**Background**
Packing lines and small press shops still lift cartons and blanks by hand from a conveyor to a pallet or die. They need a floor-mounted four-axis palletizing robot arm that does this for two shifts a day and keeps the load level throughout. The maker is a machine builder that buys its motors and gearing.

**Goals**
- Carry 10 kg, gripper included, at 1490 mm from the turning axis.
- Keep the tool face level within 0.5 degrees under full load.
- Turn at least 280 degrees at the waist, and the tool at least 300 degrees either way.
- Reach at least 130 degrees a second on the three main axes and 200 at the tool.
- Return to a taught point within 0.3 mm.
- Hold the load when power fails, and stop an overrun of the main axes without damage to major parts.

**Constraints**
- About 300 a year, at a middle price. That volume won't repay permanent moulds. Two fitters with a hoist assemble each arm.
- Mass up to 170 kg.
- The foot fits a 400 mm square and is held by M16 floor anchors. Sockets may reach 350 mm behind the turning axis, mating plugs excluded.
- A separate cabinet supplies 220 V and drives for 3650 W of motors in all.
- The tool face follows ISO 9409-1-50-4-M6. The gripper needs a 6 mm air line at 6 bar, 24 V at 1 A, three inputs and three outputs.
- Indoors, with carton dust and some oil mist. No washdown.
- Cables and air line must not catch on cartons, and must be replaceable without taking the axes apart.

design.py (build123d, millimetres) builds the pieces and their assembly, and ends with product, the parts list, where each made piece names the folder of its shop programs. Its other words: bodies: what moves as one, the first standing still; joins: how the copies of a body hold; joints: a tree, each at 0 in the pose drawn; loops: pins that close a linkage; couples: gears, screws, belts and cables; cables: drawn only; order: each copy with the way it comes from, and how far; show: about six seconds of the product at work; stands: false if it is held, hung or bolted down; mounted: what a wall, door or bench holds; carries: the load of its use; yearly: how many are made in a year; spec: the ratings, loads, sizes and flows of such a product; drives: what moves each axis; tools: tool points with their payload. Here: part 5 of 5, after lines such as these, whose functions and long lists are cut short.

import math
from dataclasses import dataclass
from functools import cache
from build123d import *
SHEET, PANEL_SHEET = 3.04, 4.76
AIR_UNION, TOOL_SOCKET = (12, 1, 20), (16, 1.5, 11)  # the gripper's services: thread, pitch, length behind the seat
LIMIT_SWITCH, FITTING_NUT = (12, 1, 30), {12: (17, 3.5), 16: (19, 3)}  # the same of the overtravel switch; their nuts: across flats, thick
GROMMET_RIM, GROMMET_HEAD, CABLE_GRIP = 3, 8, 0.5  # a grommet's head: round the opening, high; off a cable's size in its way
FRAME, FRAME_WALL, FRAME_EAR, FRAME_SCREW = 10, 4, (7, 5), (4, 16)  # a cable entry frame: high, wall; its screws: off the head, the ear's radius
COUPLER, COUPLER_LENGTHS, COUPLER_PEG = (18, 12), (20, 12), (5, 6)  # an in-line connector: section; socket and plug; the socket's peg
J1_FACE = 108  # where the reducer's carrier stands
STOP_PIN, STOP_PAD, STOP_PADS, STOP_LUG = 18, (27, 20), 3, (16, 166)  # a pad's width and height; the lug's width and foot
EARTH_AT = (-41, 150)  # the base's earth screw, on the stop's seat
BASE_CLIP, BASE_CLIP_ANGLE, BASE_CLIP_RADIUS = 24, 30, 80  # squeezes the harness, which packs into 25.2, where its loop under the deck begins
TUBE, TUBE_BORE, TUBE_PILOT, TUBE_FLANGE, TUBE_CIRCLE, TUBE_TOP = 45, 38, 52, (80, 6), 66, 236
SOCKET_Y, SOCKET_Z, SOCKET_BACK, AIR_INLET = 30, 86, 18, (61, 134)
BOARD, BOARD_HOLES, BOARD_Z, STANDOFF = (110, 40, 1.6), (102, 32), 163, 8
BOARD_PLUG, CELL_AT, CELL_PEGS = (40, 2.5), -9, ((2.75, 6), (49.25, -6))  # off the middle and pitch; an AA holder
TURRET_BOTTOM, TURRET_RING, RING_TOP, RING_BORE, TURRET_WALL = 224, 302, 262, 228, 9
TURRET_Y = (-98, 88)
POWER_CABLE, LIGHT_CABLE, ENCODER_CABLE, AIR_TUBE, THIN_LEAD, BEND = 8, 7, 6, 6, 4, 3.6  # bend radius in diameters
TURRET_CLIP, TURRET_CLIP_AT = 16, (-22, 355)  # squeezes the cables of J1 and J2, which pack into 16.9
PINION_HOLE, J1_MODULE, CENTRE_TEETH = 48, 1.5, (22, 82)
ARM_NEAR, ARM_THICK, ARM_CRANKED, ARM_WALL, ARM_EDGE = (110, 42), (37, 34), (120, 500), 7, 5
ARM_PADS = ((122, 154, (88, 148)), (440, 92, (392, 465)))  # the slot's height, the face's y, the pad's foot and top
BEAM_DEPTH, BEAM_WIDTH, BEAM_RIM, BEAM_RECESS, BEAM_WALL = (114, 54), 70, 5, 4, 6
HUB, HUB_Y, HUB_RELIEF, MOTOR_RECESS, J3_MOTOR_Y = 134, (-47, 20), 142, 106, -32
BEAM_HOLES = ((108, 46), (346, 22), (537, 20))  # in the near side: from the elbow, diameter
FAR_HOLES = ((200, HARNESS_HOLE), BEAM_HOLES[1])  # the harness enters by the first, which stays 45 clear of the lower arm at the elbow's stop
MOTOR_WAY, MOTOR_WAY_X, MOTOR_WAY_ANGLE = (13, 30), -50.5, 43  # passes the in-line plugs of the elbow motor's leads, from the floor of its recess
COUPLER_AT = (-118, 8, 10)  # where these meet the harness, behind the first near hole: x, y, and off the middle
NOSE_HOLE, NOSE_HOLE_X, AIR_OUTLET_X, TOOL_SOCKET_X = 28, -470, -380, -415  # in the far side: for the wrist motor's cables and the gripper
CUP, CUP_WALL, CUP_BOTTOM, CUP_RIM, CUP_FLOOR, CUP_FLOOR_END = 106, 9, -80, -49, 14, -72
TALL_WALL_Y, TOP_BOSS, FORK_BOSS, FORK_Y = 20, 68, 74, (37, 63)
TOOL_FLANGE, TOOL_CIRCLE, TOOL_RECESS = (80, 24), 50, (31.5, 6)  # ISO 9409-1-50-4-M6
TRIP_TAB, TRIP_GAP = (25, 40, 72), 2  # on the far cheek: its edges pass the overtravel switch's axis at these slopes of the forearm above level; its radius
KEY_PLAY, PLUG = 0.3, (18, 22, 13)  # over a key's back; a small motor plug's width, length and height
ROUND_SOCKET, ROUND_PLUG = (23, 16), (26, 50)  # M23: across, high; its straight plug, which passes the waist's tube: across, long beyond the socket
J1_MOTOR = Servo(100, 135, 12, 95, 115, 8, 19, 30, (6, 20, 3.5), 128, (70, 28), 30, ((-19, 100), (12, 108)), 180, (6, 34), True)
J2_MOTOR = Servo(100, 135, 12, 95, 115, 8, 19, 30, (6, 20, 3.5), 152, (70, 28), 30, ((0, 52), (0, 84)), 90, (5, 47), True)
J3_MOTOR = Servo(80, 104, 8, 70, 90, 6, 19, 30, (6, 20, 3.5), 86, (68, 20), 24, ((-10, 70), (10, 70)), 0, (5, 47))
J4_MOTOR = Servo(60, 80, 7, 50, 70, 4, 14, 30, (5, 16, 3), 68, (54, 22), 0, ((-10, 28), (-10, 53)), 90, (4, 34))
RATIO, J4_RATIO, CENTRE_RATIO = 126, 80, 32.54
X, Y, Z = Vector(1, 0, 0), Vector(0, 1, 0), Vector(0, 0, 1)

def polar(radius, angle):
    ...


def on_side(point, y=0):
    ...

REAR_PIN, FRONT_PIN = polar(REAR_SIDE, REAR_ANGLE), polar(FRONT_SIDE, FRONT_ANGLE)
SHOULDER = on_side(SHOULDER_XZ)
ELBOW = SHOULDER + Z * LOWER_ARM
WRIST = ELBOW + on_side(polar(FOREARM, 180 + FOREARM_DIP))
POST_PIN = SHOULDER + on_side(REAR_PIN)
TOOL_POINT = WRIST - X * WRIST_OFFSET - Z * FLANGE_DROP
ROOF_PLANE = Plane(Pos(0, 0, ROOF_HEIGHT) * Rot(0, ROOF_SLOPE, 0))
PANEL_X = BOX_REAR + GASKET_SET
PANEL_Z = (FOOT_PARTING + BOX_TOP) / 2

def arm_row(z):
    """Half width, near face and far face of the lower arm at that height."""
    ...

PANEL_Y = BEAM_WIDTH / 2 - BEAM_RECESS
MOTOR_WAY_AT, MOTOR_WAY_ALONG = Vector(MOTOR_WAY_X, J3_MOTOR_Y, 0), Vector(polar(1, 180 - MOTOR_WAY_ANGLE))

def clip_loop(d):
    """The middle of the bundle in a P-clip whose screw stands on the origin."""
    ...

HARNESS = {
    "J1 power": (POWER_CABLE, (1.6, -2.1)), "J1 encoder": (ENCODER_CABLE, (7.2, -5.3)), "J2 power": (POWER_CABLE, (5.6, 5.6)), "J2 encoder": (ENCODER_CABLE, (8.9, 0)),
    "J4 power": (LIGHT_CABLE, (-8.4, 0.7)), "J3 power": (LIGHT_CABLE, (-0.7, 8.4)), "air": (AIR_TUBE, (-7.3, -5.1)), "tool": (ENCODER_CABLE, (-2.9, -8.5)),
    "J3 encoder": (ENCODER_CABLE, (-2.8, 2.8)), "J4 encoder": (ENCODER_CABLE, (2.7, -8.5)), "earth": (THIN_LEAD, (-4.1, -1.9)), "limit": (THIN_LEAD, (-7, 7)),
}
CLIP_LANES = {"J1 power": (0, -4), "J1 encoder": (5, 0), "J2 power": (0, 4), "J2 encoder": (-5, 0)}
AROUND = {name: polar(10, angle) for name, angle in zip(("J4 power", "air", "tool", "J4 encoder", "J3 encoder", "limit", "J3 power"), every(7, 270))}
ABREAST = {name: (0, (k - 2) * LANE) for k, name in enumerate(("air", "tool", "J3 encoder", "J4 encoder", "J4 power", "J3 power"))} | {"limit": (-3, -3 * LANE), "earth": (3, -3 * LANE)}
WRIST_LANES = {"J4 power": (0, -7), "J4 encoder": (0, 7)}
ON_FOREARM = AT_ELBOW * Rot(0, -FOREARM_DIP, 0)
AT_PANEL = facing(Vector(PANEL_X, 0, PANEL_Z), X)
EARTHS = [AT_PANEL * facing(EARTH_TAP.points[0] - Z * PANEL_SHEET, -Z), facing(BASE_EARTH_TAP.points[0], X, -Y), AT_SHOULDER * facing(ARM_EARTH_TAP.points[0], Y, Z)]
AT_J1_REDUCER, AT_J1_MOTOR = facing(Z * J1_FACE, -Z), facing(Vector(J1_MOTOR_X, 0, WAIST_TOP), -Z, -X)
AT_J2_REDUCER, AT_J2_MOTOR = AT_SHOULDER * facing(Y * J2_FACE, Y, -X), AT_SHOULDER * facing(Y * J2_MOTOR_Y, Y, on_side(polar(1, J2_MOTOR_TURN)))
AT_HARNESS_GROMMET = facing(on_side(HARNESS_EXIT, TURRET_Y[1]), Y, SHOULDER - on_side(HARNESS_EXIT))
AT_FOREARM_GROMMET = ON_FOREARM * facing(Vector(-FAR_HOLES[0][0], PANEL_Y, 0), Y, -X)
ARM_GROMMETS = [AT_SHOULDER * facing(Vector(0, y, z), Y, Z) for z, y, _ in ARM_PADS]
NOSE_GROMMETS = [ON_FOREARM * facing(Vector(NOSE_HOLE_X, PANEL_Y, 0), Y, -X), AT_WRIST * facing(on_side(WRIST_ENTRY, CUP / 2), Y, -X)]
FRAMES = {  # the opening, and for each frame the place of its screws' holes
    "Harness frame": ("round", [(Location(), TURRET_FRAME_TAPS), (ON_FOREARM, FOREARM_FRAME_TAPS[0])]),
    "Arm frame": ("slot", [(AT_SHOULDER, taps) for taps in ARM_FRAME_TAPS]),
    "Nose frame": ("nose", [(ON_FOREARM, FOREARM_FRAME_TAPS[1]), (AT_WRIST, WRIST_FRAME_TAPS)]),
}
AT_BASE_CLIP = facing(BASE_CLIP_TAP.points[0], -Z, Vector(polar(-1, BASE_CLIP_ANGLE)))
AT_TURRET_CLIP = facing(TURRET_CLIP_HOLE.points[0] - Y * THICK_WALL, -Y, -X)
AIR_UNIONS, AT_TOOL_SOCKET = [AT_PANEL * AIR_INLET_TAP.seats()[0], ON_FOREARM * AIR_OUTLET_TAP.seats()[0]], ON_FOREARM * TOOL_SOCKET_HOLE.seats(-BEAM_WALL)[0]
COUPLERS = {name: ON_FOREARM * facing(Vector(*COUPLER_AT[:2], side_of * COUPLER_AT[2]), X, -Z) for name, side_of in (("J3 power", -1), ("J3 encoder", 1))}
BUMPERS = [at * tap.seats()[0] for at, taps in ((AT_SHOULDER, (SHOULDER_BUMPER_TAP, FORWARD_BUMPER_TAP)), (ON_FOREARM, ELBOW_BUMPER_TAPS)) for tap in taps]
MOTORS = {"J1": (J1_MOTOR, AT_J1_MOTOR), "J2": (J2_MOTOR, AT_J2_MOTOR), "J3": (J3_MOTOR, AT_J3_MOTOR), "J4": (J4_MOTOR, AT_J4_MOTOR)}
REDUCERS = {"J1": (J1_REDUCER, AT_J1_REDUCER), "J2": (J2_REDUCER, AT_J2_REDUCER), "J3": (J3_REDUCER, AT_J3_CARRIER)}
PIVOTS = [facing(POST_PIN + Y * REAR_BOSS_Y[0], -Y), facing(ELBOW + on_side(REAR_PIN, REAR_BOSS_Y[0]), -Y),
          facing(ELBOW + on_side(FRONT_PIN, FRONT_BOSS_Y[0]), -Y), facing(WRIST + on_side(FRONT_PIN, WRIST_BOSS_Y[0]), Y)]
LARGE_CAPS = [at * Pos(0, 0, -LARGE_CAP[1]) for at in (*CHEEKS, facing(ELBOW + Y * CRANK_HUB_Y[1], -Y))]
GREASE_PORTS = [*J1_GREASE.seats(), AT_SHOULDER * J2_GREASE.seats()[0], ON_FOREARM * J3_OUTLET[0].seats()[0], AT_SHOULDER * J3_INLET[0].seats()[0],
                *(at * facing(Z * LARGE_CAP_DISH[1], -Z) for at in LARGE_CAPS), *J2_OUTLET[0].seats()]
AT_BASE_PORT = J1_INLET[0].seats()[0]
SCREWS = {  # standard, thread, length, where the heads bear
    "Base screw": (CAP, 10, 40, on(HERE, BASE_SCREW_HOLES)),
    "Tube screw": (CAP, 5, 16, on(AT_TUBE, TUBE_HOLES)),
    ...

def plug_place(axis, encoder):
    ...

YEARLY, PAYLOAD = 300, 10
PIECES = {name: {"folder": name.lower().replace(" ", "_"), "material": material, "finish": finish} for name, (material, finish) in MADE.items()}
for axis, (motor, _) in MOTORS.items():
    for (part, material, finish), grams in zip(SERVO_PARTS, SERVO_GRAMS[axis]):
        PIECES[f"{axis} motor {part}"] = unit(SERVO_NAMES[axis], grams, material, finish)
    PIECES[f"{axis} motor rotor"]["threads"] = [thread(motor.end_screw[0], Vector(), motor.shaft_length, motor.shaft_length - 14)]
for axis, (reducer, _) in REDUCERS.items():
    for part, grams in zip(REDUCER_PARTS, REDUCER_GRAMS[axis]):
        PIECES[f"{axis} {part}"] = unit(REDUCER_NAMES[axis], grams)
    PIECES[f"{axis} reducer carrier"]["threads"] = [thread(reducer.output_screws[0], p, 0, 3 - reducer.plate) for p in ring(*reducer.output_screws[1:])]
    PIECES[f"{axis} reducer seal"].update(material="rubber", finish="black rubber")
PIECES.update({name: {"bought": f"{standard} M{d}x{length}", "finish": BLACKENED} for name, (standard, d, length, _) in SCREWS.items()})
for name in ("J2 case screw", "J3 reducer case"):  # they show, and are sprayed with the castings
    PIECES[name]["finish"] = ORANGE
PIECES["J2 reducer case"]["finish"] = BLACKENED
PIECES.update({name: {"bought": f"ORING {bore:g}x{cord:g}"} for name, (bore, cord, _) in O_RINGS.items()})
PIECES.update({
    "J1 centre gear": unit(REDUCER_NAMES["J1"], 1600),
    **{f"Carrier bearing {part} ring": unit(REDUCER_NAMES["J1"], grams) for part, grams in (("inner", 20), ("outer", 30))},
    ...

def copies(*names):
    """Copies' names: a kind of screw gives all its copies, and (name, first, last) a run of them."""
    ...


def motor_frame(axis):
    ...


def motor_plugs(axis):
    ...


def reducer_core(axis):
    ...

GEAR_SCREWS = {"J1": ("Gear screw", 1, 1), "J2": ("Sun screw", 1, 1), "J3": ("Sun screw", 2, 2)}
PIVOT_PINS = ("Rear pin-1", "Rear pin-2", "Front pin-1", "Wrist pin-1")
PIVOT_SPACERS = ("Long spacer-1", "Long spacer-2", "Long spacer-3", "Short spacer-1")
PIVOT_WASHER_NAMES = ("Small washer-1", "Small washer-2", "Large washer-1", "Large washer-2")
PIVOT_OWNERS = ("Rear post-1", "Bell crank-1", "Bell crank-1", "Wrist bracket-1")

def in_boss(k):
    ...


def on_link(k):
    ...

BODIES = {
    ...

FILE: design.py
    "turret": copies("Turret", "Harness grommet", "Harness frame", ("Frame screw", 1, 2), "Turret clip", "Turret clip screw", "Clip nut", "Waist plate", "Tube seal", "Centre bearing outer ring", ("Dowel", 1, 3),
                     "J1 reducer case", "J1 reducer seal", "J1 case O-ring", "J1 case screw", "Turret screw", "J1 motor screw", ("Grease plug", 1, 2), ("Grease plug", 9), "J1 motor O-ring", "J2 motor O-ring",
                     "Turret lid", "Lid gasket", "Lid screw", "Shoulder cover", "Cover gasket", "Cover screw", "Rating plate", "Rating plate screw", "Rear post", "Post screw",
                     "J2 reducer case", "J2 reducer seal", "J2 case O-ring", "J2 case screw", "J2 motor plate", "J2 plate O-ring", ("Bonded seal", 1, 4), "J2 plate screw", "J2 motor screw")
    + motor_frame("J1") + motor_plugs("J1") + motor_frame("J2") + motor_plugs("J2") + in_boss(1),
    "lower arm": copies("Lower arm", "Arm plate", "Arm plate screw", "J2 output screw", "J2 output O-ring", ("Grease plug", 3), ("Grease plug", 5), ("Arm grommet", 1, 2), "J3 output screw", "J3 output O-ring",
                        ("Diamond pin", 2), "Elbow dowel", ("Bumper", 1, 2), ("Arm frame", 1, 2), ("Frame screw", 5, 8), ("Toothed washer", 3), ("Earth terminal", 3), "Arm earth screw",
                        "Crank stub", ("Crank bearing inner ring", 1, 2), "Circlip") + reducer_core("J2") + reducer_core("J3"),
    "forearm": copies("Forearm", "Forearm plate", "Forearm plate screw", "J3 reducer case", "J3 reducer seal", "J3 case O-ring", "J3 case screw", "J3 motor screw", "Wrist shaft", "Set screw",
                      "J3 motor O-ring", ("Grease plug", 4), "Forearm grommet", "Nose grommet", ("Bumper", 3, 4), ("Air union", 2), "Tool socket", "Socket nut", "Overtravel switch", ("Switch nut", 1, 2),
                      ("Harness frame", 2), "Nose frame", ("Frame screw", 3, 4), ("Frame screw", 9, 10), ("Harness coupler", 1, 2), ("Lead coupler", 1, 2),
                      ("Wrist bearing cone", 1, 2), ("Seal sleeve", 1, 2)) + motor_frame("J3") + motor_plugs("J3"),
    "bell crank": copies("Bell crank", ("Crank bearing outer ring", 1, 2), ("Large cap", 3), ("Shim", 3), ("Large cap screw", 9, 12), ("Grease plug", 8)) + in_boss(2) + in_boss(3),
    "rear link": ["Rear link-1", *on_link(1), *on_link(2)],
    "upper link": ["Upper link-1", *on_link(3), *on_link(4)],
    "wrist": copies("Wrist bracket", ("Wrist bearing cup", 1, 2), ("Wrist seal", 1, 2), ("Large cap", 1, 2), ("Shim", 1, 2), ("Large cap screw", 1, 8), ("Grease plug", 6, 7), ("Nose grommet", 2),
                    ("Nose frame", 2), ("Frame screw", 11, 12), "J4 motor plate", "J4 motor screw", "J4 motor O-ring", "J4 case O-ring", "J4 reducer case", "J4 case screw") + motor_frame("J4") + motor_plugs("J4") + in_boss(4),
    "flange": copies("Tool flange", "J4 flexspline", "Flange screw", "Flange dowel"),
    "J1 centre gear": copies("J1 centre gear", "Centre bearing inner ring", "Carrier bearing inner ring"),
    **{f"{axis} rotor": copies(f"{axis} motor rotor", f"{axis} input gear", ("Gear key", k), GEAR_SCREWS[axis]) for k, axis in enumerate(REDUCERS, 1)},
    "J4 rotor": copies("J4 motor rotor", "J4 wave generator", "Wave generator key", "Wave generator screw"),
}

JOINS = [
    ["Harness grommet-1", "Turret-1", "press"], ["Forearm grommet-1", "Forearm-1", "press"], ["Nose grommet-1", "Forearm-1", "press"], ["Nose grommet-2", "Wrist bracket-1", "press"],
    *([f"Arm grommet-{k}", "Lower arm-1", "press"] for k in (1, 2)), *([f"Tube bush-{k}", "Cable tube-1", "press"] for k in (1, 2)),
    *(join for k in (1, 2) for join in ([f"Harness coupler-{k}", "Forearm-1", "press"], [f"Lead coupler-{k}", f"Harness coupler-{k}", "press"])),
    ["Dust seal-1", "Base-1", "glue"], ["Stop pin-1", "Stop holder-1", "press"], *([f"Stop buffer-{k + 1}", "Stop pin-1", "press"] for k in range(STOP_PADS)),
    ["Centre bearing outer ring-1", "Waist plate-1", "glue"], ["Centre bearing inner ring-1", "J1 centre gear-1", "press"], ["Tube seal-1", "Waist plate-1", "press"],
    ["Carrier bearing outer ring-1", "J1 reducer carrier-1", "press"], ["Carrier bearing inner ring-1", "J1 centre gear-1", "glue"],
    *([f"Dowel-{k}", f"{owner}-1", "press"] for k, owner in enumerate(("Turret", "Turret", "Waist plate"), 1)),
    ["Diamond pin-1", "Base-1", "press"], ["Diamond pin-2", "Lower arm-1", "press"], ["Elbow dowel-1", "Lower arm-1", "press"], ["Flange dowel-1", "Tool flange-1", "press"],
    *([f"Wrist seal-{k}", "Wrist bracket-1", "press"] for k in (1, 2)), *([f"Wrist bearing cup-{k}", "Wrist bracket-1", "press"] for k in (1, 2)),
    *([f"Wrist bearing cone-{k}", "Wrist shaft-1", "press"] for k in (1, 2)),
    *([f"Crank bearing outer ring-{k}", "Bell crank-1", "press"] for k in (1, 2)), *([f"Crank bearing inner ring-{k}", "Crank stub-1", "press"] for k in (1, 2)),
    *([f"Link bearing outer ring-{k + 1}", PIVOT_OWNERS[k // 2], "press"] for k in range(8)), *([f"Link bearing inner ring-{k + 1}", PIVOT_PINS[k // 2], "press"] for k in range(8)),
    *([plug, f"{axis} motor housing-1", "press"] for axis in MOTORS for plug in motor_plugs(axis)),  # each is pushed on and locked by its own captive screws or nut
]


def xyz(vector):
    return [round(value, 4) for value in vector]


def hinge(name, on_body, moves, at, axis, span=None, **more):
    return {"name": name, "type": "hinge", "on": on_body, "moves": moves, "at": xyz(at), "axis": xyz(axis), **({"range": span} if span else {}), **more}


# The controller ties J2 and J3 together, so that the forearm stays between 20 degrees above level and 105 below,
# and neither parallelogram comes within 15 degrees of folding; here each has its own range
# Bumpers stand 3 degrees beyond each range of J2 and J3. The overtravel switch stops the drives with the forearm 23 above level, 9 before the links meet anything.
JOINTS = [
    hinge("J1", "base", "turret", Z * J1_FACE, Z, [-165, 165]),
    hinge("J2", "turret", "lower arm", SHOULDER, -Y, [-25, 80], after={"J3": 17}),
    hinge("J3", "lower arm", "forearm", ELBOW, Y, [-23, 102], after={"J2": 60}),
    hinge("crank", "lower arm", "bell crank", ELBOW, Y),
    hinge("rear link", "turret", "rear link", POST_PIN, Y),
    hinge("wrist", "forearm", "wrist", WRIST, Y),
    hinge("upper link", "bell crank", "upper link", ELBOW + on_side(FRONT_PIN), Y),
    hinge("J4", "wrist", "flange", TOOL_POINT, Z, [-360, 360]),
    hinge("J1 centre gear", "turret", "J1 centre gear", Z * J1_FACE, Z),
    hinge("J1 rotor", "turret", "J1 rotor", AT_J1_MOTOR.position, Z),
    hinge("J2 rotor", "turret", "J2 rotor", SHOULDER, -Y),
    hinge("J3 rotor", "forearm", "J3 rotor", ELBOW, Y),
    hinge("J4 rotor", "wrist", "J4 rotor", TOOL_POINT, Z),
]
COUPLES = [{"follows": follows, "drive": drive, "ratio": ratio, "between": copies(*between), "unit": True} for follows, drive, ratio, *between in (
    ("J1 centre gear", "J1", -CENTRE_RATIO, "J1 centre gear", "J1 crankshaft"),
    ("J1 rotor", "J1 centre gear", -CENTRE_TEETH[1] / CENTRE_TEETH[0], "J1 input gear", "J1 centre gear"),
    ("J2 rotor", "J2", RATIO, "J2 input gear", "J2 crankshaft"),
    ("J3 rotor", "J3", -RATIO, "J3 input gear", "J3 crankshaft"),
    ("J4 rotor", "J4", -J4_RATIO, "J4 wave generator", "J4 flexspline"))]
DRIVES = [{"joint": axis, "by": copies(f"{axis} motor stator", f"{axis} motor rotor"), "rated": rated, "peak": peak, "speed": speed, "brake": bool(MOTORS[axis][0].brake)}
          for axis, rated, peak, speed in (("J1", 305, 915, 148), ("J2", 412, 1029, 148), ("J3", 230, 412, 148), ("J4", 34, 74, 222))]


# ---------------------------------------------------------------- order of assembly
def put(names, way=None, travel=60, **more):
    names = names if isinstance(names, list) else [names] if isinstance(names, str) and names[0] == "@" else copies(names)
    return {"put": names, **({"from": xyz(way), "travel": travel} if way else {}), **more}


def group(name, *steps):
    return {"group": name, "steps": list(steps)}


def way_of(place, way=Z):
    return (place * Pos(way)).position - place.position


def drive_in(name, first=1, last=None, past=0):
    """Screws go in along their own axes, past what stands beside them."""
    _, _, length, places = SCREWS[name]
    return put((name, first, last or len(places)), way_of(places[first - 1]), length + past + 5)


def roll_on(name):
    return put(name, in_place="opened")


def motor_with_gear(axis, gear, key, screw):
    at = MOTORS[axis][1]
    return [put(motor_frame(axis) + copies(f"{axis} motor rotor")), put(key, way_of(at, X), 10), put(gear, way_of(at), 40), drive_in(*screw), put(f"{axis} motor O-ring", way_of(at), 50)]


def geared_motor(axis):
    return motor_with_gear(axis, f"{axis} input gear", ("Gear key", int(axis[1])), GEAR_SCREWS[axis])


def reducer_unit(axis):
    return reducer_core(axis) + copies(f"{axis} reducer case", f"{axis} reducer seal")


def plug_in(axis):
    return put(motor_plugs(axis), way_of(MOTORS[axis][1], X), 6)


def push_in(name, k, place, travel=15):
    return put((name, k), way_of(place), travel)


def close_port(k):
    return push_in("Grease plug", k, GREASE_PORTS[k - 1], 12)


def link_bearing(k):
    return copies(("Link bearing inner ring", k), ("Link bearing outer ring", k))


def bearings_in(k):
    out = -way_of(PIVOTS[k - 1])
    return [put(("Eye spacer", k), out), put(link_bearing(2 * k), out), put([PIVOT_SPACERS[k - 1]], out), put(link_bearing(2 * k - 1), out, 20)]


def pin_through(k):
    out = -way_of(PIVOTS[k - 1])
    return [put([PIVOT_PINS[k - 1]], out, 90), put([PIVOT_WASHER_NAMES[k - 1]], -out, 10), drive_in("Pin screw", k, k), put(("Small cap", k), out, 10), drive_in("Small cap screw", 4 * k - 3, 4 * k)]


def large_cap_on(k):
    out = -way_of(LARGE_CAPS[k - 1])
    return [put(("Shim", k), out, 10), put(("Large cap", k), out, 10), drive_in("Large cap screw", 4 * k - 3, 4 * k), close_port(k + 5)]


def frame_on(name, k, first):
    return [put((name, k), Y, FRAME + 5), drive_in("Frame screw", first, first + 1)]


def in_forearm(*moves):
    return [xyz(way_of(ON_FOREARM, move)) for move in moves]


def coupler_in(k):
    """Through the first near hole."""
    out = -Y * BEAM_WIDTH
    return [put(("Harness coupler", k), path=in_forearm(-Y * (COUPLER_PEG[1] + 1), X * COUPLER_LENGTHS[0], out)), put(("Lead coupler", k), path=in_forearm(X * 5, out))]


def earth_on(k, way, screw):
    return [put(("Toothed washer", k), way, 10), put(("Earth terminal", k), way, 10), drive_in(screw)]


ORDER = [
    put("Base"), put("Diamond pin", Z, 15), put("Dust seal", Z, 10), push_in("Base grease plug", 1, AT_BASE_PORT),
    group("centre gear", put("J1 centre gear"), put(copies("Centre bearing inner ring", "Centre bearing outer ring"), Z, 15)),
    group("J1 reducer", put(reducer_unit("J1") + copies("Carrier bearing inner ring", "Carrier bearing outer ring")), put("@centre gear", Z, 60),
          roll_on("J1 case O-ring"), put("J1 output O-ring", -Z, 10)),
    group("waist", put("Waist plate"), put("Tube seal", -Z, 70),
          put(("Dowel", 3), Z, 15), put("@J1 reducer", -Z, 60), drive_in("J1 case screw"), close_port(1), close_port(2), put("Turret", Z, 30), drive_in("Turret screw")),
    put("@waist", Z, 140), drive_in("Base screw"),
    group("cable tube", put("Cable tube"), roll_on("Tube O-ring")), put("@cable tube", -Z, 250), drive_in("Tube screw"),  # by hand, so that its pilot leads it into the seal
    group("stop", put("Stop holder"), put("Stop pin", Z, 30), *(put(("Stop buffer", k + 1), Z, 65) for k in range(STOP_PADS))),
    put("@stop", path=[[55, 0, 0], [0, 0, -20], [110, 0, 0]]), drive_in("Holder screw", past=80),
    put("Tube bush", -Z, 100), put(("Tube bush", 2), Z, 220), put("Base clip", -Z, 90), drive_in("Base clip screw"),  # the split bushes go round the harness, once its plugs have passed the tube
    put("Turret clip", path=[[0, -25, 0], [15, 0, 0], [0, 0, 150]]), drive_in("Turret clip screw"), put("Clip nut", path=[[0, -35, 0], [15, 0, 0], [0, 0, 150]]),
    group("J2 plate", put("J2 motor plate"), roll_on("J2 plate O-ring")), put("@J2 plate", Y, 90), put(("Bonded seal", 1, 4), Y, 65), drive_in("J2 plate screw", past=60),
    group("J2 reducer", put(reducer_unit("J2")), roll_on("J2 case O-ring"), put("J2 output O-ring", Y, 10)), put("@J2 reducer", Y, 60), drive_in("J2 case screw"),
    group("J2 motor", *geared_motor("J2")), put("@J2 motor", -Y, 180), drive_in("J2 motor screw", past=J2_MOTOR.body), close_port(9),
    put(("Large power plug", 2), path=[xyz(way_of(AT_J2_MOTOR, X) * ROUND_SOCKET[1]), [130, 0, 0], [0, 0, 160]]), put(("Encoder plug", 2), path=[xyz(way_of(AT_J2_MOTOR, X) * 4.5), [0, -100, 0]]),
    group("J1 motor", *geared_motor("J1")), put("@J1 motor", Z, 260), drive_in("J1 motor screw", past=J1_MOTOR.body + 30),
    put("Large power plug", path=[[-ROUND_SOCKET[1], 0, 0], [0, 0, 35], [ROUND_SOCKET[1], 0, 0], [0, 0, 110]]), put("Encoder plug", path=[[-6, 0, 0], [0, 0, 130]]),
    put(("Dowel", 1, 2), Y, 15), group("post", put("Rear post"), *bearings_in(1)), put("@post", Y, 60), drive_in("Post screw"),
    group("lower arm", put("Lower arm"), put(("Diamond pin", 2), -Y, 20), put("Elbow dowel", Y, 35), *(push_in("Bumper", k, BUMPERS[k - 1], 20) for k in (1, 2)),
          close_port(5), put("Arm plate", -Y, 10), drive_in("Arm plate screw")),
    put("@lower arm", Y, 50), drive_in("J2 output screw"), put(("Grease plug", 3), Y, 35),
    group("J3 reducer", put(reducer_unit("J3")), roll_on("J3 case O-ring"), put("J3 output O-ring", Y, 10)),
    group("J3 motor", *geared_motor("J3")), group("switch", put("Overtravel switch"), put("Switch nut", Y, 20)),
    group("forearm", put("Forearm"), put("@J3 reducer", Y, 50), drive_in("J3 case screw"), put("@J3 motor", -Y, 80), drive_in("J3 motor screw", past=J3_MOTOR.body), plug_in("J3"),
          close_port(4), *(push_in("Bumper", k, BUMPERS[k - 1], 18) for k in (3, 4)), *coupler_in(1), *coupler_in(2),
          put("Tool socket", path=in_forearm(-Y * 25, X * (-TOOL_SOCKET_X - BEAM_HOLES[1][0]), -Y * BEAM_WIDTH)), put("Socket nut", Y, 10), push_in("Air union", 2, AIR_UNIONS[1], 25),
          put("@switch", -Y, BEAM_WIDTH + 5), put(("Switch nut", 2), Y, 10), put("Forearm plate", -Y, 10), drive_in("Forearm plate screw")),
    put("@forearm", -Y, 40), put("Crank stub", Y, 30), drive_in("J3 output screw"),
    group("crank", put("Bell crank"), *(put(copies(("Crank bearing inner ring", k), ("Crank bearing outer ring", k)), Y, 35) for k in (1, 2)), *bearings_in(2), *bearings_in(3)),
    put("@crank", Y, 110), put("Circlip", Y, 10), *large_cap_on(3),
    put("Rear link", -Y, 30), *pin_through(1), *pin_through(2),
    group("J4 motor", *motor_with_gear("J4", "J4 wave generator", "Wave generator key", ("Wave generator screw",))),
    group("J4 reducer", put(copies("J4 reducer case", "J4 flexspline")), put("J4 case O-ring", Z, 10)),
    group("J4 drive", put("J4 motor plate"), put("@J4 motor", Z, 45), drive_in("J4 motor screw", past=J4_MOTOR.body), put("@J4 reducer", -Z, 35)),
    group("flange", put("Tool flange"), put("Flange dowel", Z, 15)),
    group("wrist", put("Wrist bracket"), put("Wrist seal", -Y, 35), put(("Wrist seal", 2), Y, 35), put("@J4 drive", -Z, 110), drive_in("J4 case screw"), plug_in("J4"),
          put("@flange", -Z, 15), drive_in("Flange screw"), *bearings_in(4)),
    put("@wrist", -X, 120), put("Wrist shaft", -Y, 130), put("Set screw", path=[xyz(way_of(ON_FOREARM, -X) * 30), [0, 0, 80]]),
    *(entry for k, out in ((1, -Y), (2, Y)) for entry in (put(("Seal sleeve", k), out, 35), put(copies(("Wrist bearing cone", k), ("Wrist bearing cup", k)), out, 25), *large_cap_on(k))),
    put("Upper link", Z, 100), *pin_through(3), *pin_through(4),
    group("panel", put("Connector panel"), put(copies("Power socket", "Encoder socket"), X, 30), drive_in("Socket screw"), push_in("Air union", 1, AIR_UNIONS[0], 25), put(("Stand-off", 1, 4), -X, 10),
          put("Battery board", -X, 10), drive_in("Board screw"), *earth_on(1, -X, "Earth screw")),
    push_in("Harness grommet", 1, AT_HARNESS_GROMMET), *(push_in("Arm grommet", k, at) for k, at in enumerate(ARM_GROMMETS, 1)),
    push_in("Forearm grommet", 1, AT_FOREARM_GROMMET), *(push_in("Nose grommet", k, at) for k, at in enumerate(NOSE_GROMMETS, 1)),
    *(entry for n, (name, k) in enumerate((name, k) for name in FRAMES for k in (1, 2)) for entry in frame_on(name, k, 2 * n + 1)),
    *earth_on(2, X, "Base earth screw"), *earth_on(3, Y, "Arm earth screw"), put("Floor gasket", -Z, 15), put("Floor cover", -Z, 15), drive_in("Floor screw"),
    put("Panel gasket", X, 10), put("@panel", X, 40), drive_in("Panel screw"),
    put("Lid gasket", ROOF_PLANE.z_dir, 10), put("Turret lid", ROOF_PLANE.z_dir, 15), drive_in("Lid screw"),
    put("Cover gasket", -Y, 60), put("Shoulder cover", -Y, 60), drive_in("Cover screw"), put("Rating plate", -Y, 10), drive_in("Rating plate screw"),
]


# ---------------------------------------------------------------- harness
def spot(place, *point):
    return (place * Pos(*point)).position


def run(body, d, *points):
    """Points and directions along straight runs, joined by bends."""
    ways = [(b - a).normalized() for a, b in zip(points, points[1:])]
    stations = [(points[0], ways[0])]
    for corner, before, after in zip(points[1:], ways, ways[1:]):
        half, radius = math.radians(before.get_angle(after)) / 2, BEND * d
        middle = (corner + (after - before).normalized() * radius * (1 / math.cos(half) - 1), (before + after).normalized())
        stations += [(corner - before * radius * math.tan(half), before), middle, (corner + after * radius * math.tan(half), after)] if half > 0.15 else [middle]
    return [[body, xyz(point), xyz(way)] for point, way in (*stations, (points[-1], ways[-1]))]


def beside(path, start):
    """The corners of one cable in a bundle that follows a path."""
    corners, ways = [start], [(b - a).normalized() for a, b in zip(path, path[1:])]
    for corner, before, after in zip(path[1:], ways, ways[1:] + ways[-1:]):
        corners.append(corners[-1] + before * (corner - corners[-1]).dot(before + after) / before.dot(before + after))
    return corners


def bundle_middle(clip, d):
    x, z = clip_loop(d)
    return spot(clip, x, 0, z)


def lead_in(name):
    """The last corner before a motor's plug, and the plug's gland."""
    axis, kind = name.split()
    at = plug_place(axis, kind == "encoder")
    if kind == "power" and MOTORS[axis][0].round_socket:
        return spot(at, 0, 0, ROUND_PLUG[1] + LEAD_IN[axis]), spot(at, 0, 0, ROUND_PLUG[1])
    return spot(at, 0, PLUG[1] / 2 + LEAD_IN[axis], PLUG[2] / 2), spot(at, 0, PLUG[1] / 2, PLUG[2] / 2)


LEAD_IN = {"J1": 30, "J2": 32, "J3": 0, "J4": 7}  # straight on from a plug
BOX_FAN, WAIST_LOOP_Z = (165, 212), 38  # between which x the cables part for the panel; the loop's lowest level
PANEL_SLACK = ((46, -30, 50), (84, -102, 45), (132, -10, 55))  # a bow under the deck, which lets the panel be drawn off and turned aside
TURRET_FORK, TURRET_CROSSING = 268, 396  # the levels at which the bundle parts, and at which the motors' cables cross over
J2_POWER_DROP = (-25, -50)  # where that cable comes down again, to enter its plug from below
SHOULDER_LOOP, WRIST_LOOP = 170, (87, 97, -20)  # the y at which a loop begins; that of the wrist's middle, and its sag
ELBOW_LOOP = ((0, 180, -45), (-50, 180, -35), (-200, 175, -70), (-200, 70, 0))  # from the elbow: its last point on the lower arm, and those that ride on the forearm
FOREARM_RUNS = {"J4 power": -1, "J4 encoder": -1, "air": -12, "tool": -19, "limit": -12}  # their y along the forearm
PANEL_BACK = PANEL_X + PANEL_SHEET


def base_run(name):
    """From the panel through the window, in a bow to the base's clip, then loose round under the deck and up into the tube."""
    d, lane = HARNESS[name]
    clip = bundle_middle(AT_BASE_CLIP, BASE_CLIP)
    radius, turn, rise = math.hypot(clip.X, clip.Y), (180 - BASE_CLIP_ANGLE) / 3, (clip.Z - WAIST_LOOP_Z) / 2
    loop = [Vector(*polar(radius / math.cos(math.radians(turn / 2)), 180 - turn * (k + 0.5)), WAIST_LOOP_Z + k * rise) for k in range(3)]
    window = Vector(BOX_FAN[0], *PANEL_SLACK[-1][1:])
    corners = beside([Z * J1_FACE, Z * WAIST_LOOP_Z, Vector(-radius, -20, WAIST_LOOP_Z), *loop, clip - way_of(AT_BASE_CLIP, Y) * 32, *map(Vector, PANEL_SLACK), window], Vector(*lane, J1_FACE))
    off, socket = corners[-1] - window, -SOCKET_Y if "power" in name or name == "earth" else SOCKET_Y
    end = spot(AIR_UNIONS[0], 0, 0, -AIR_UNION[2]) if name == "air" else Vector(PANEL_BACK - SOCKET_BACK, socket + off.Y, SOCKET_Z - 10 + 2 * off.Z)
    return run("base", d, end, Vector(BOX_FAN[1], end.Y, end.Z), *corners[::-1])


def turret_motor_run(name):
    """Up from the tube through the turret's clip, and over to the plug."""
    d, lane = HARNESS[name]
    clip, (corner, gland) = bundle_middle(AT_TURRET_CLIP, TURRET_CLIP) + Vector(CLIP_LANES[name]), lead_in(name)
    over = {"J1 power": [(corner.X, corner.Y, TURRET_CROSSING)], "J2 power": [(*J2_POWER_DROP, TURRET_CROSSING), (*J2_POWER_DROP, corner.Z - 15)]}.get(name, [])
    return run("turret", d, Vector(*lane, TUBE_TOP), Vector(*lane, TURRET_FORK - 10), clip - Z * 28, Vector(clip.X, clip.Y, TURRET_CROSSING), *map(Vector, over), corner, gland)


def shoulder_run(name):
    """Out of the turret's frame and loose across the shoulder's axis, clear of the hub; then in at the arm's lower frame, up it and out of the upper one."""
    d, lane = HARNESS[name]
    ring_lane, (rise, x), ((low, low_y, _), (high, high_y, _)) = AROUND.get(name, (0, 0)), ABREAST[name], ARM_PADS
    loop, out = (y + GROMMET_HEAD + BEND * d for y in (low_y, high_y))
    path = [(0, loop, 0), (0, loop, low), (0, low_y - ARM_WALL - BEND * LIGHT_CABLE + 6, low), *((0, sum(arm_row(z)[1:]) / 2 - 4 * (z == high), z) for z in (220, 300, 380, high)), (0, out, high)]
    corners = beside([SHOULDER + Vector(point) for point in path], SHOULDER + Vector(x, loop + rise, 0))
    outside = spot(AT_HARNESS_GROMMET, *ring_lane, SHOULDER_LOOP - TURRET_Y[1])
    way = run("turret", d, Vector(*lane, TUBE_TOP), Vector(*lane, TURRET_FORK), spot(AT_HARNESS_GROMMET, *ring_lane, -4 * TURRET_WALL), outside, (outside + corners[0]) / 2)
    if name == "earth":  # it ends behind both of the arm's frames, where nothing moves it
        return way + run("lower arm", d, *corners, Vector(corners[-1].X, corners[-1].Y, EARTHS[2].position.Z), spot(EARTHS[2], 0, -30, 2.6), spot(EARTHS[2], 0, -16, 2.6))
    return way + run("lower arm", d, *corners, ELBOW + Vector(ELBOW_LOOP[0]) + X * x)


def forearm_run(name):
    """Round the elbow's loop, clear of the crank, and in at the forearm's frame; the wrist motor's cables leave again and cross the wrist's axis loose."""
    d, (x, z), hole = HARNESS[name][0], AROUND[name], FAR_HOLES[0][0]
    x, z_out = -hole - x, WRIST_LANES.get(name, (0, 0))[1]
    loop = beside([Vector(-hole, PANEL_Y, 0), *map(Vector, ELBOW_LOOP[:0:-1])], Vector(x, PANEL_Y, z))[:0:-1]
    if name in COUPLERS:
        return run("forearm", d, *(spot(ON_FOREARM, p) for p in (*loop, Vector(x, -4, z))), *(spot(COUPLERS[name], 0, 0, -COUPLER_LENGTHS[0] - back) for back in (10, 0)))
    ends = {"air": (AIR_OUTLET_X, PANEL_Y - AIR_UNION[2]), "tool": (TOOL_SOCKET_X, PANEL_Y - BEAM_WALL - TOOL_SOCKET[2]), "limit": (-BEAM_HOLES[2][0], FORK_Y[0] - TRIP_GAP - LIMIT_SWITCH[2])}
    y, (out, end) = FOREARM_RUNS[name], ends.get(name, (NOSE_HOLE_X, WRIST_LOOP[0]))
    corners = [spot(ON_FOREARM, p) for p in (*loop, Vector(x, y, z), Vector(out, y, z_out), Vector(out, end, z_out))]
    if name not in WRIST_LANES:
        return run("forearm", d, *corners)
    middle, lane = WRIST + Vector(0, WRIST_LOOP[1], WRIST_LOOP[2] + z_out), WRIST_LANES[name]
    outside, inside = (spot(NOSE_GROMMETS[1], *lane, y) for y in (WRIST_LOOP[0] - CUP / 2, -CUP_WALL - 3))
    return run("forearm", d, *corners, (corners[-1] + middle) / 2) + run("wrist", d, middle, outside, inside, *lead_in(name))


def elbow_motor_lead(name):
    """From its in-line plug out through the motor's way."""
    d, at, front = HARNESS[name][0], COUPLERS[name], -(J3_MOTOR.frame + PLUG[2]) / 2
    z = (ON_FOREARM.inverse() * at).position.Z
    way = [MOTOR_WAY_AT + MOTOR_WAY_ALONG * length + Z * z for length in ((COUPLER_AT[1] - J3_MOTOR_Y) / MOTOR_WAY_ALONG.Y, (front - MOTOR_WAY_X) / MOTOR_WAY_ALONG.X)]
    return {"d": d, "finish": "black rubber", "through": run("forearm", d, spot(at, 0, 0, COUPLER_LENGTHS[1]), *(spot(ON_FOREARM, p) for p in way), lead_in(name)[1])}


def harness_line(name):
    way = turret_motor_run(name) if name in CLIP_LANES else shoulder_run(name) + (forearm_run(name) if name in AROUND else [])
    return {"d": HARNESS[name][0], "finish": {"earth": "green plastic", "air": "black plastic"}.get(name, "black rubber"), "through": base_run(name) + way}


def panel_lead(d, finish, *corners):
    return {"d": d, "finish": finish, "through": run("base", d, *(spot(AT_PANEL, *corner) for corner in corners))}


# The drives, the 24 V supply, the contactors and the two-channel stop circuit stand in the controller's cabinet.
# Power socket: 3 x 220 V from each axis's drive, by its power cable. J1 5.5 A (16.5 peak) and J2 8.2 A (24.6 peak) go by the 40 A poles
#   and 4 x 1.5 mm2 to Large power plug-1 and -2; J3 4.2 A (12.6 peak) and J4 2.6 A (7.8 peak) by the 16 A poles and 4 x 0.75 mm2 to Power plug-1 and -2.
# Brakes of J1, J2 and J3: 24 V, 0.8, 0.8 and 0.5 A, from each drive's brake relay, on a pair in its power cable.
# Each motor's PTC: 5 V, 1 mA from its drive's sensor input, on a further pair in its power cable; too hot, the drive trips.
# The cables are thin-walled cores in sleeves. Each drive limits its current and has its own breaker in the cabinet.
# Encoder socket: 5 V, 0.15 A and a data pair from each drive, by its screened cable to Encoder plug-1 to -4.
# Battery board: 3.6 V, 0.2 mA from its cell, by a red and a black lead to the encoder socket, and on a pair of each encoder cable.
# Gripper: 24 V, 1 A from the cabinet's supply, three inputs and three outputs, from the encoder socket to Tool socket-1; air at 6 bar from Air union-1 to -2.
# Overtravel switch-1: 24 V, 10 mA from the cabinet's supply, by the encoder socket and 3 x 0.34 mm2; its output feeds the stop circuit, which opens when the
#   wrist's tab covers it or a core breaks.
# J3's two cables end in Harness coupler-1 and -2 (13 A), and the motor's own leads go on from Lead coupler-1 and -2.
# Earth: from the power socket to a screw each of the panel, the base and the lower arm, on bare metal, and a core of each power cable to its motor's frame.
# A stop opens the contactors, takes the drives' torque off and drops the three brakes.
# The harness is torsion cable for 360 degrees a metre. It lies free for 700 mm and more, from the base's clip round under the deck and through the bushed
# tube to the turret's clip and grommet, and the waist's 165 degrees twist all of that length: 235 degrees a metre at most.
# It is made up and tested on the bench, and drawn in from the base with its plugs on: the thickest, 26 across, passes the tube beside all other lines.
# The loops at shoulder, elbow and wrist hang free between screwed frames, whose grommets grip each line; each part of a loop is drawn as if it rode on one link
CABLES = [harness_line(name) for name in HARNESS] + [elbow_motor_lead(name) for name in COUPLERS]
CABLES += [panel_lead(3, "green plastic", (-SOCKET_Y, 12, -15), (-SOCKET_Y, 12, -40), (-58, 25, -40), (-58, 25, -3), (-58, 6, -3)),
           {"d": 3, "finish": "green plastic", "through": run("base", 3, *map(Vector, ((PANEL_BACK - SOCKET_BACK, -SOCKET_Y, 112), (200, -SOCKET_Y, 112), (200, EARTH_AT[0], 182))), *(spot(EARTHS[1], 0, y, 2.6) for y in (-32, -16)))},
           *(panel_lead(1.6, finish, (SOCKET_Y + x, 12, -15), (SOCKET_Y + x, 12, -36), (BOARD_PLUG[0] + x, BOARD_Z - PANEL_Z, -36), (BOARD_PLUG[0] + x, BOARD_Z - PANEL_Z, -STANDOFF - BOARD[2]))
             for finish, x in (("red plastic", -BOARD_PLUG[1] / 2), ("black plastic", BOARD_PLUG[1] / 2)))]

product = {
    "name": "Four-axis palletizing arm, 10 kg, 1490 mm",
    "yearly": YEARLY,
    "pieces": PIECES,
    "bodies": BODIES,
    "joins": JOINS,
    "joints": JOINTS,
    "loops": [{"between": ["rear link", "bell crank"], "at": xyz(ELBOW + on_side(REAR_PIN)), "axis": xyz(Y)},
              {"between": ["upper link", "wrist"], "at": xyz(WRIST + on_side(FRONT_PIN)), "axis": xyz(Y)}],
    "couples": COUPLES,
    "drives": DRIVES,
    "tools": [{"on": "Tool flange-1", "at": xyz(TOOL_POINT), "payload_kg": PAYLOAD}],
    "cables": CABLES,
    "order": ORDER,
    "show": [{"move": dict(zip(MOTORS, pose)), "seconds": seconds} for *pose, seconds in (  # it picks at one side and stacks at the other
        (-80, 15, 12, 0, 1), (-80, 45, 22, 80, 0.8), (-80, 10, 20, 80, 0.8), (90, 10, 20, -180, 1.6), (90, 62, 56, -180, 1), (90, 20, 32, -180, 0.8), (0, 0, 0, 0, 1.2))],
    "stands": False,
    "mounted": ["Base-1"],  # by M16 anchors, which belong to the floor
    "carries": [{"on": ["Tool flange-1"], "newtons": round(PAYLOAD * 9.81)}],
    "spec": {"grams": 150000, "volts": 220, "watts": 3650, "mates": [["Tool flange-1", f"PCD {TOOL_CIRCLE}"]],
             "loads": [{"joint": drive["joint"], "newton_metres": drive["peak"]} for drive in DRIVES]},
}
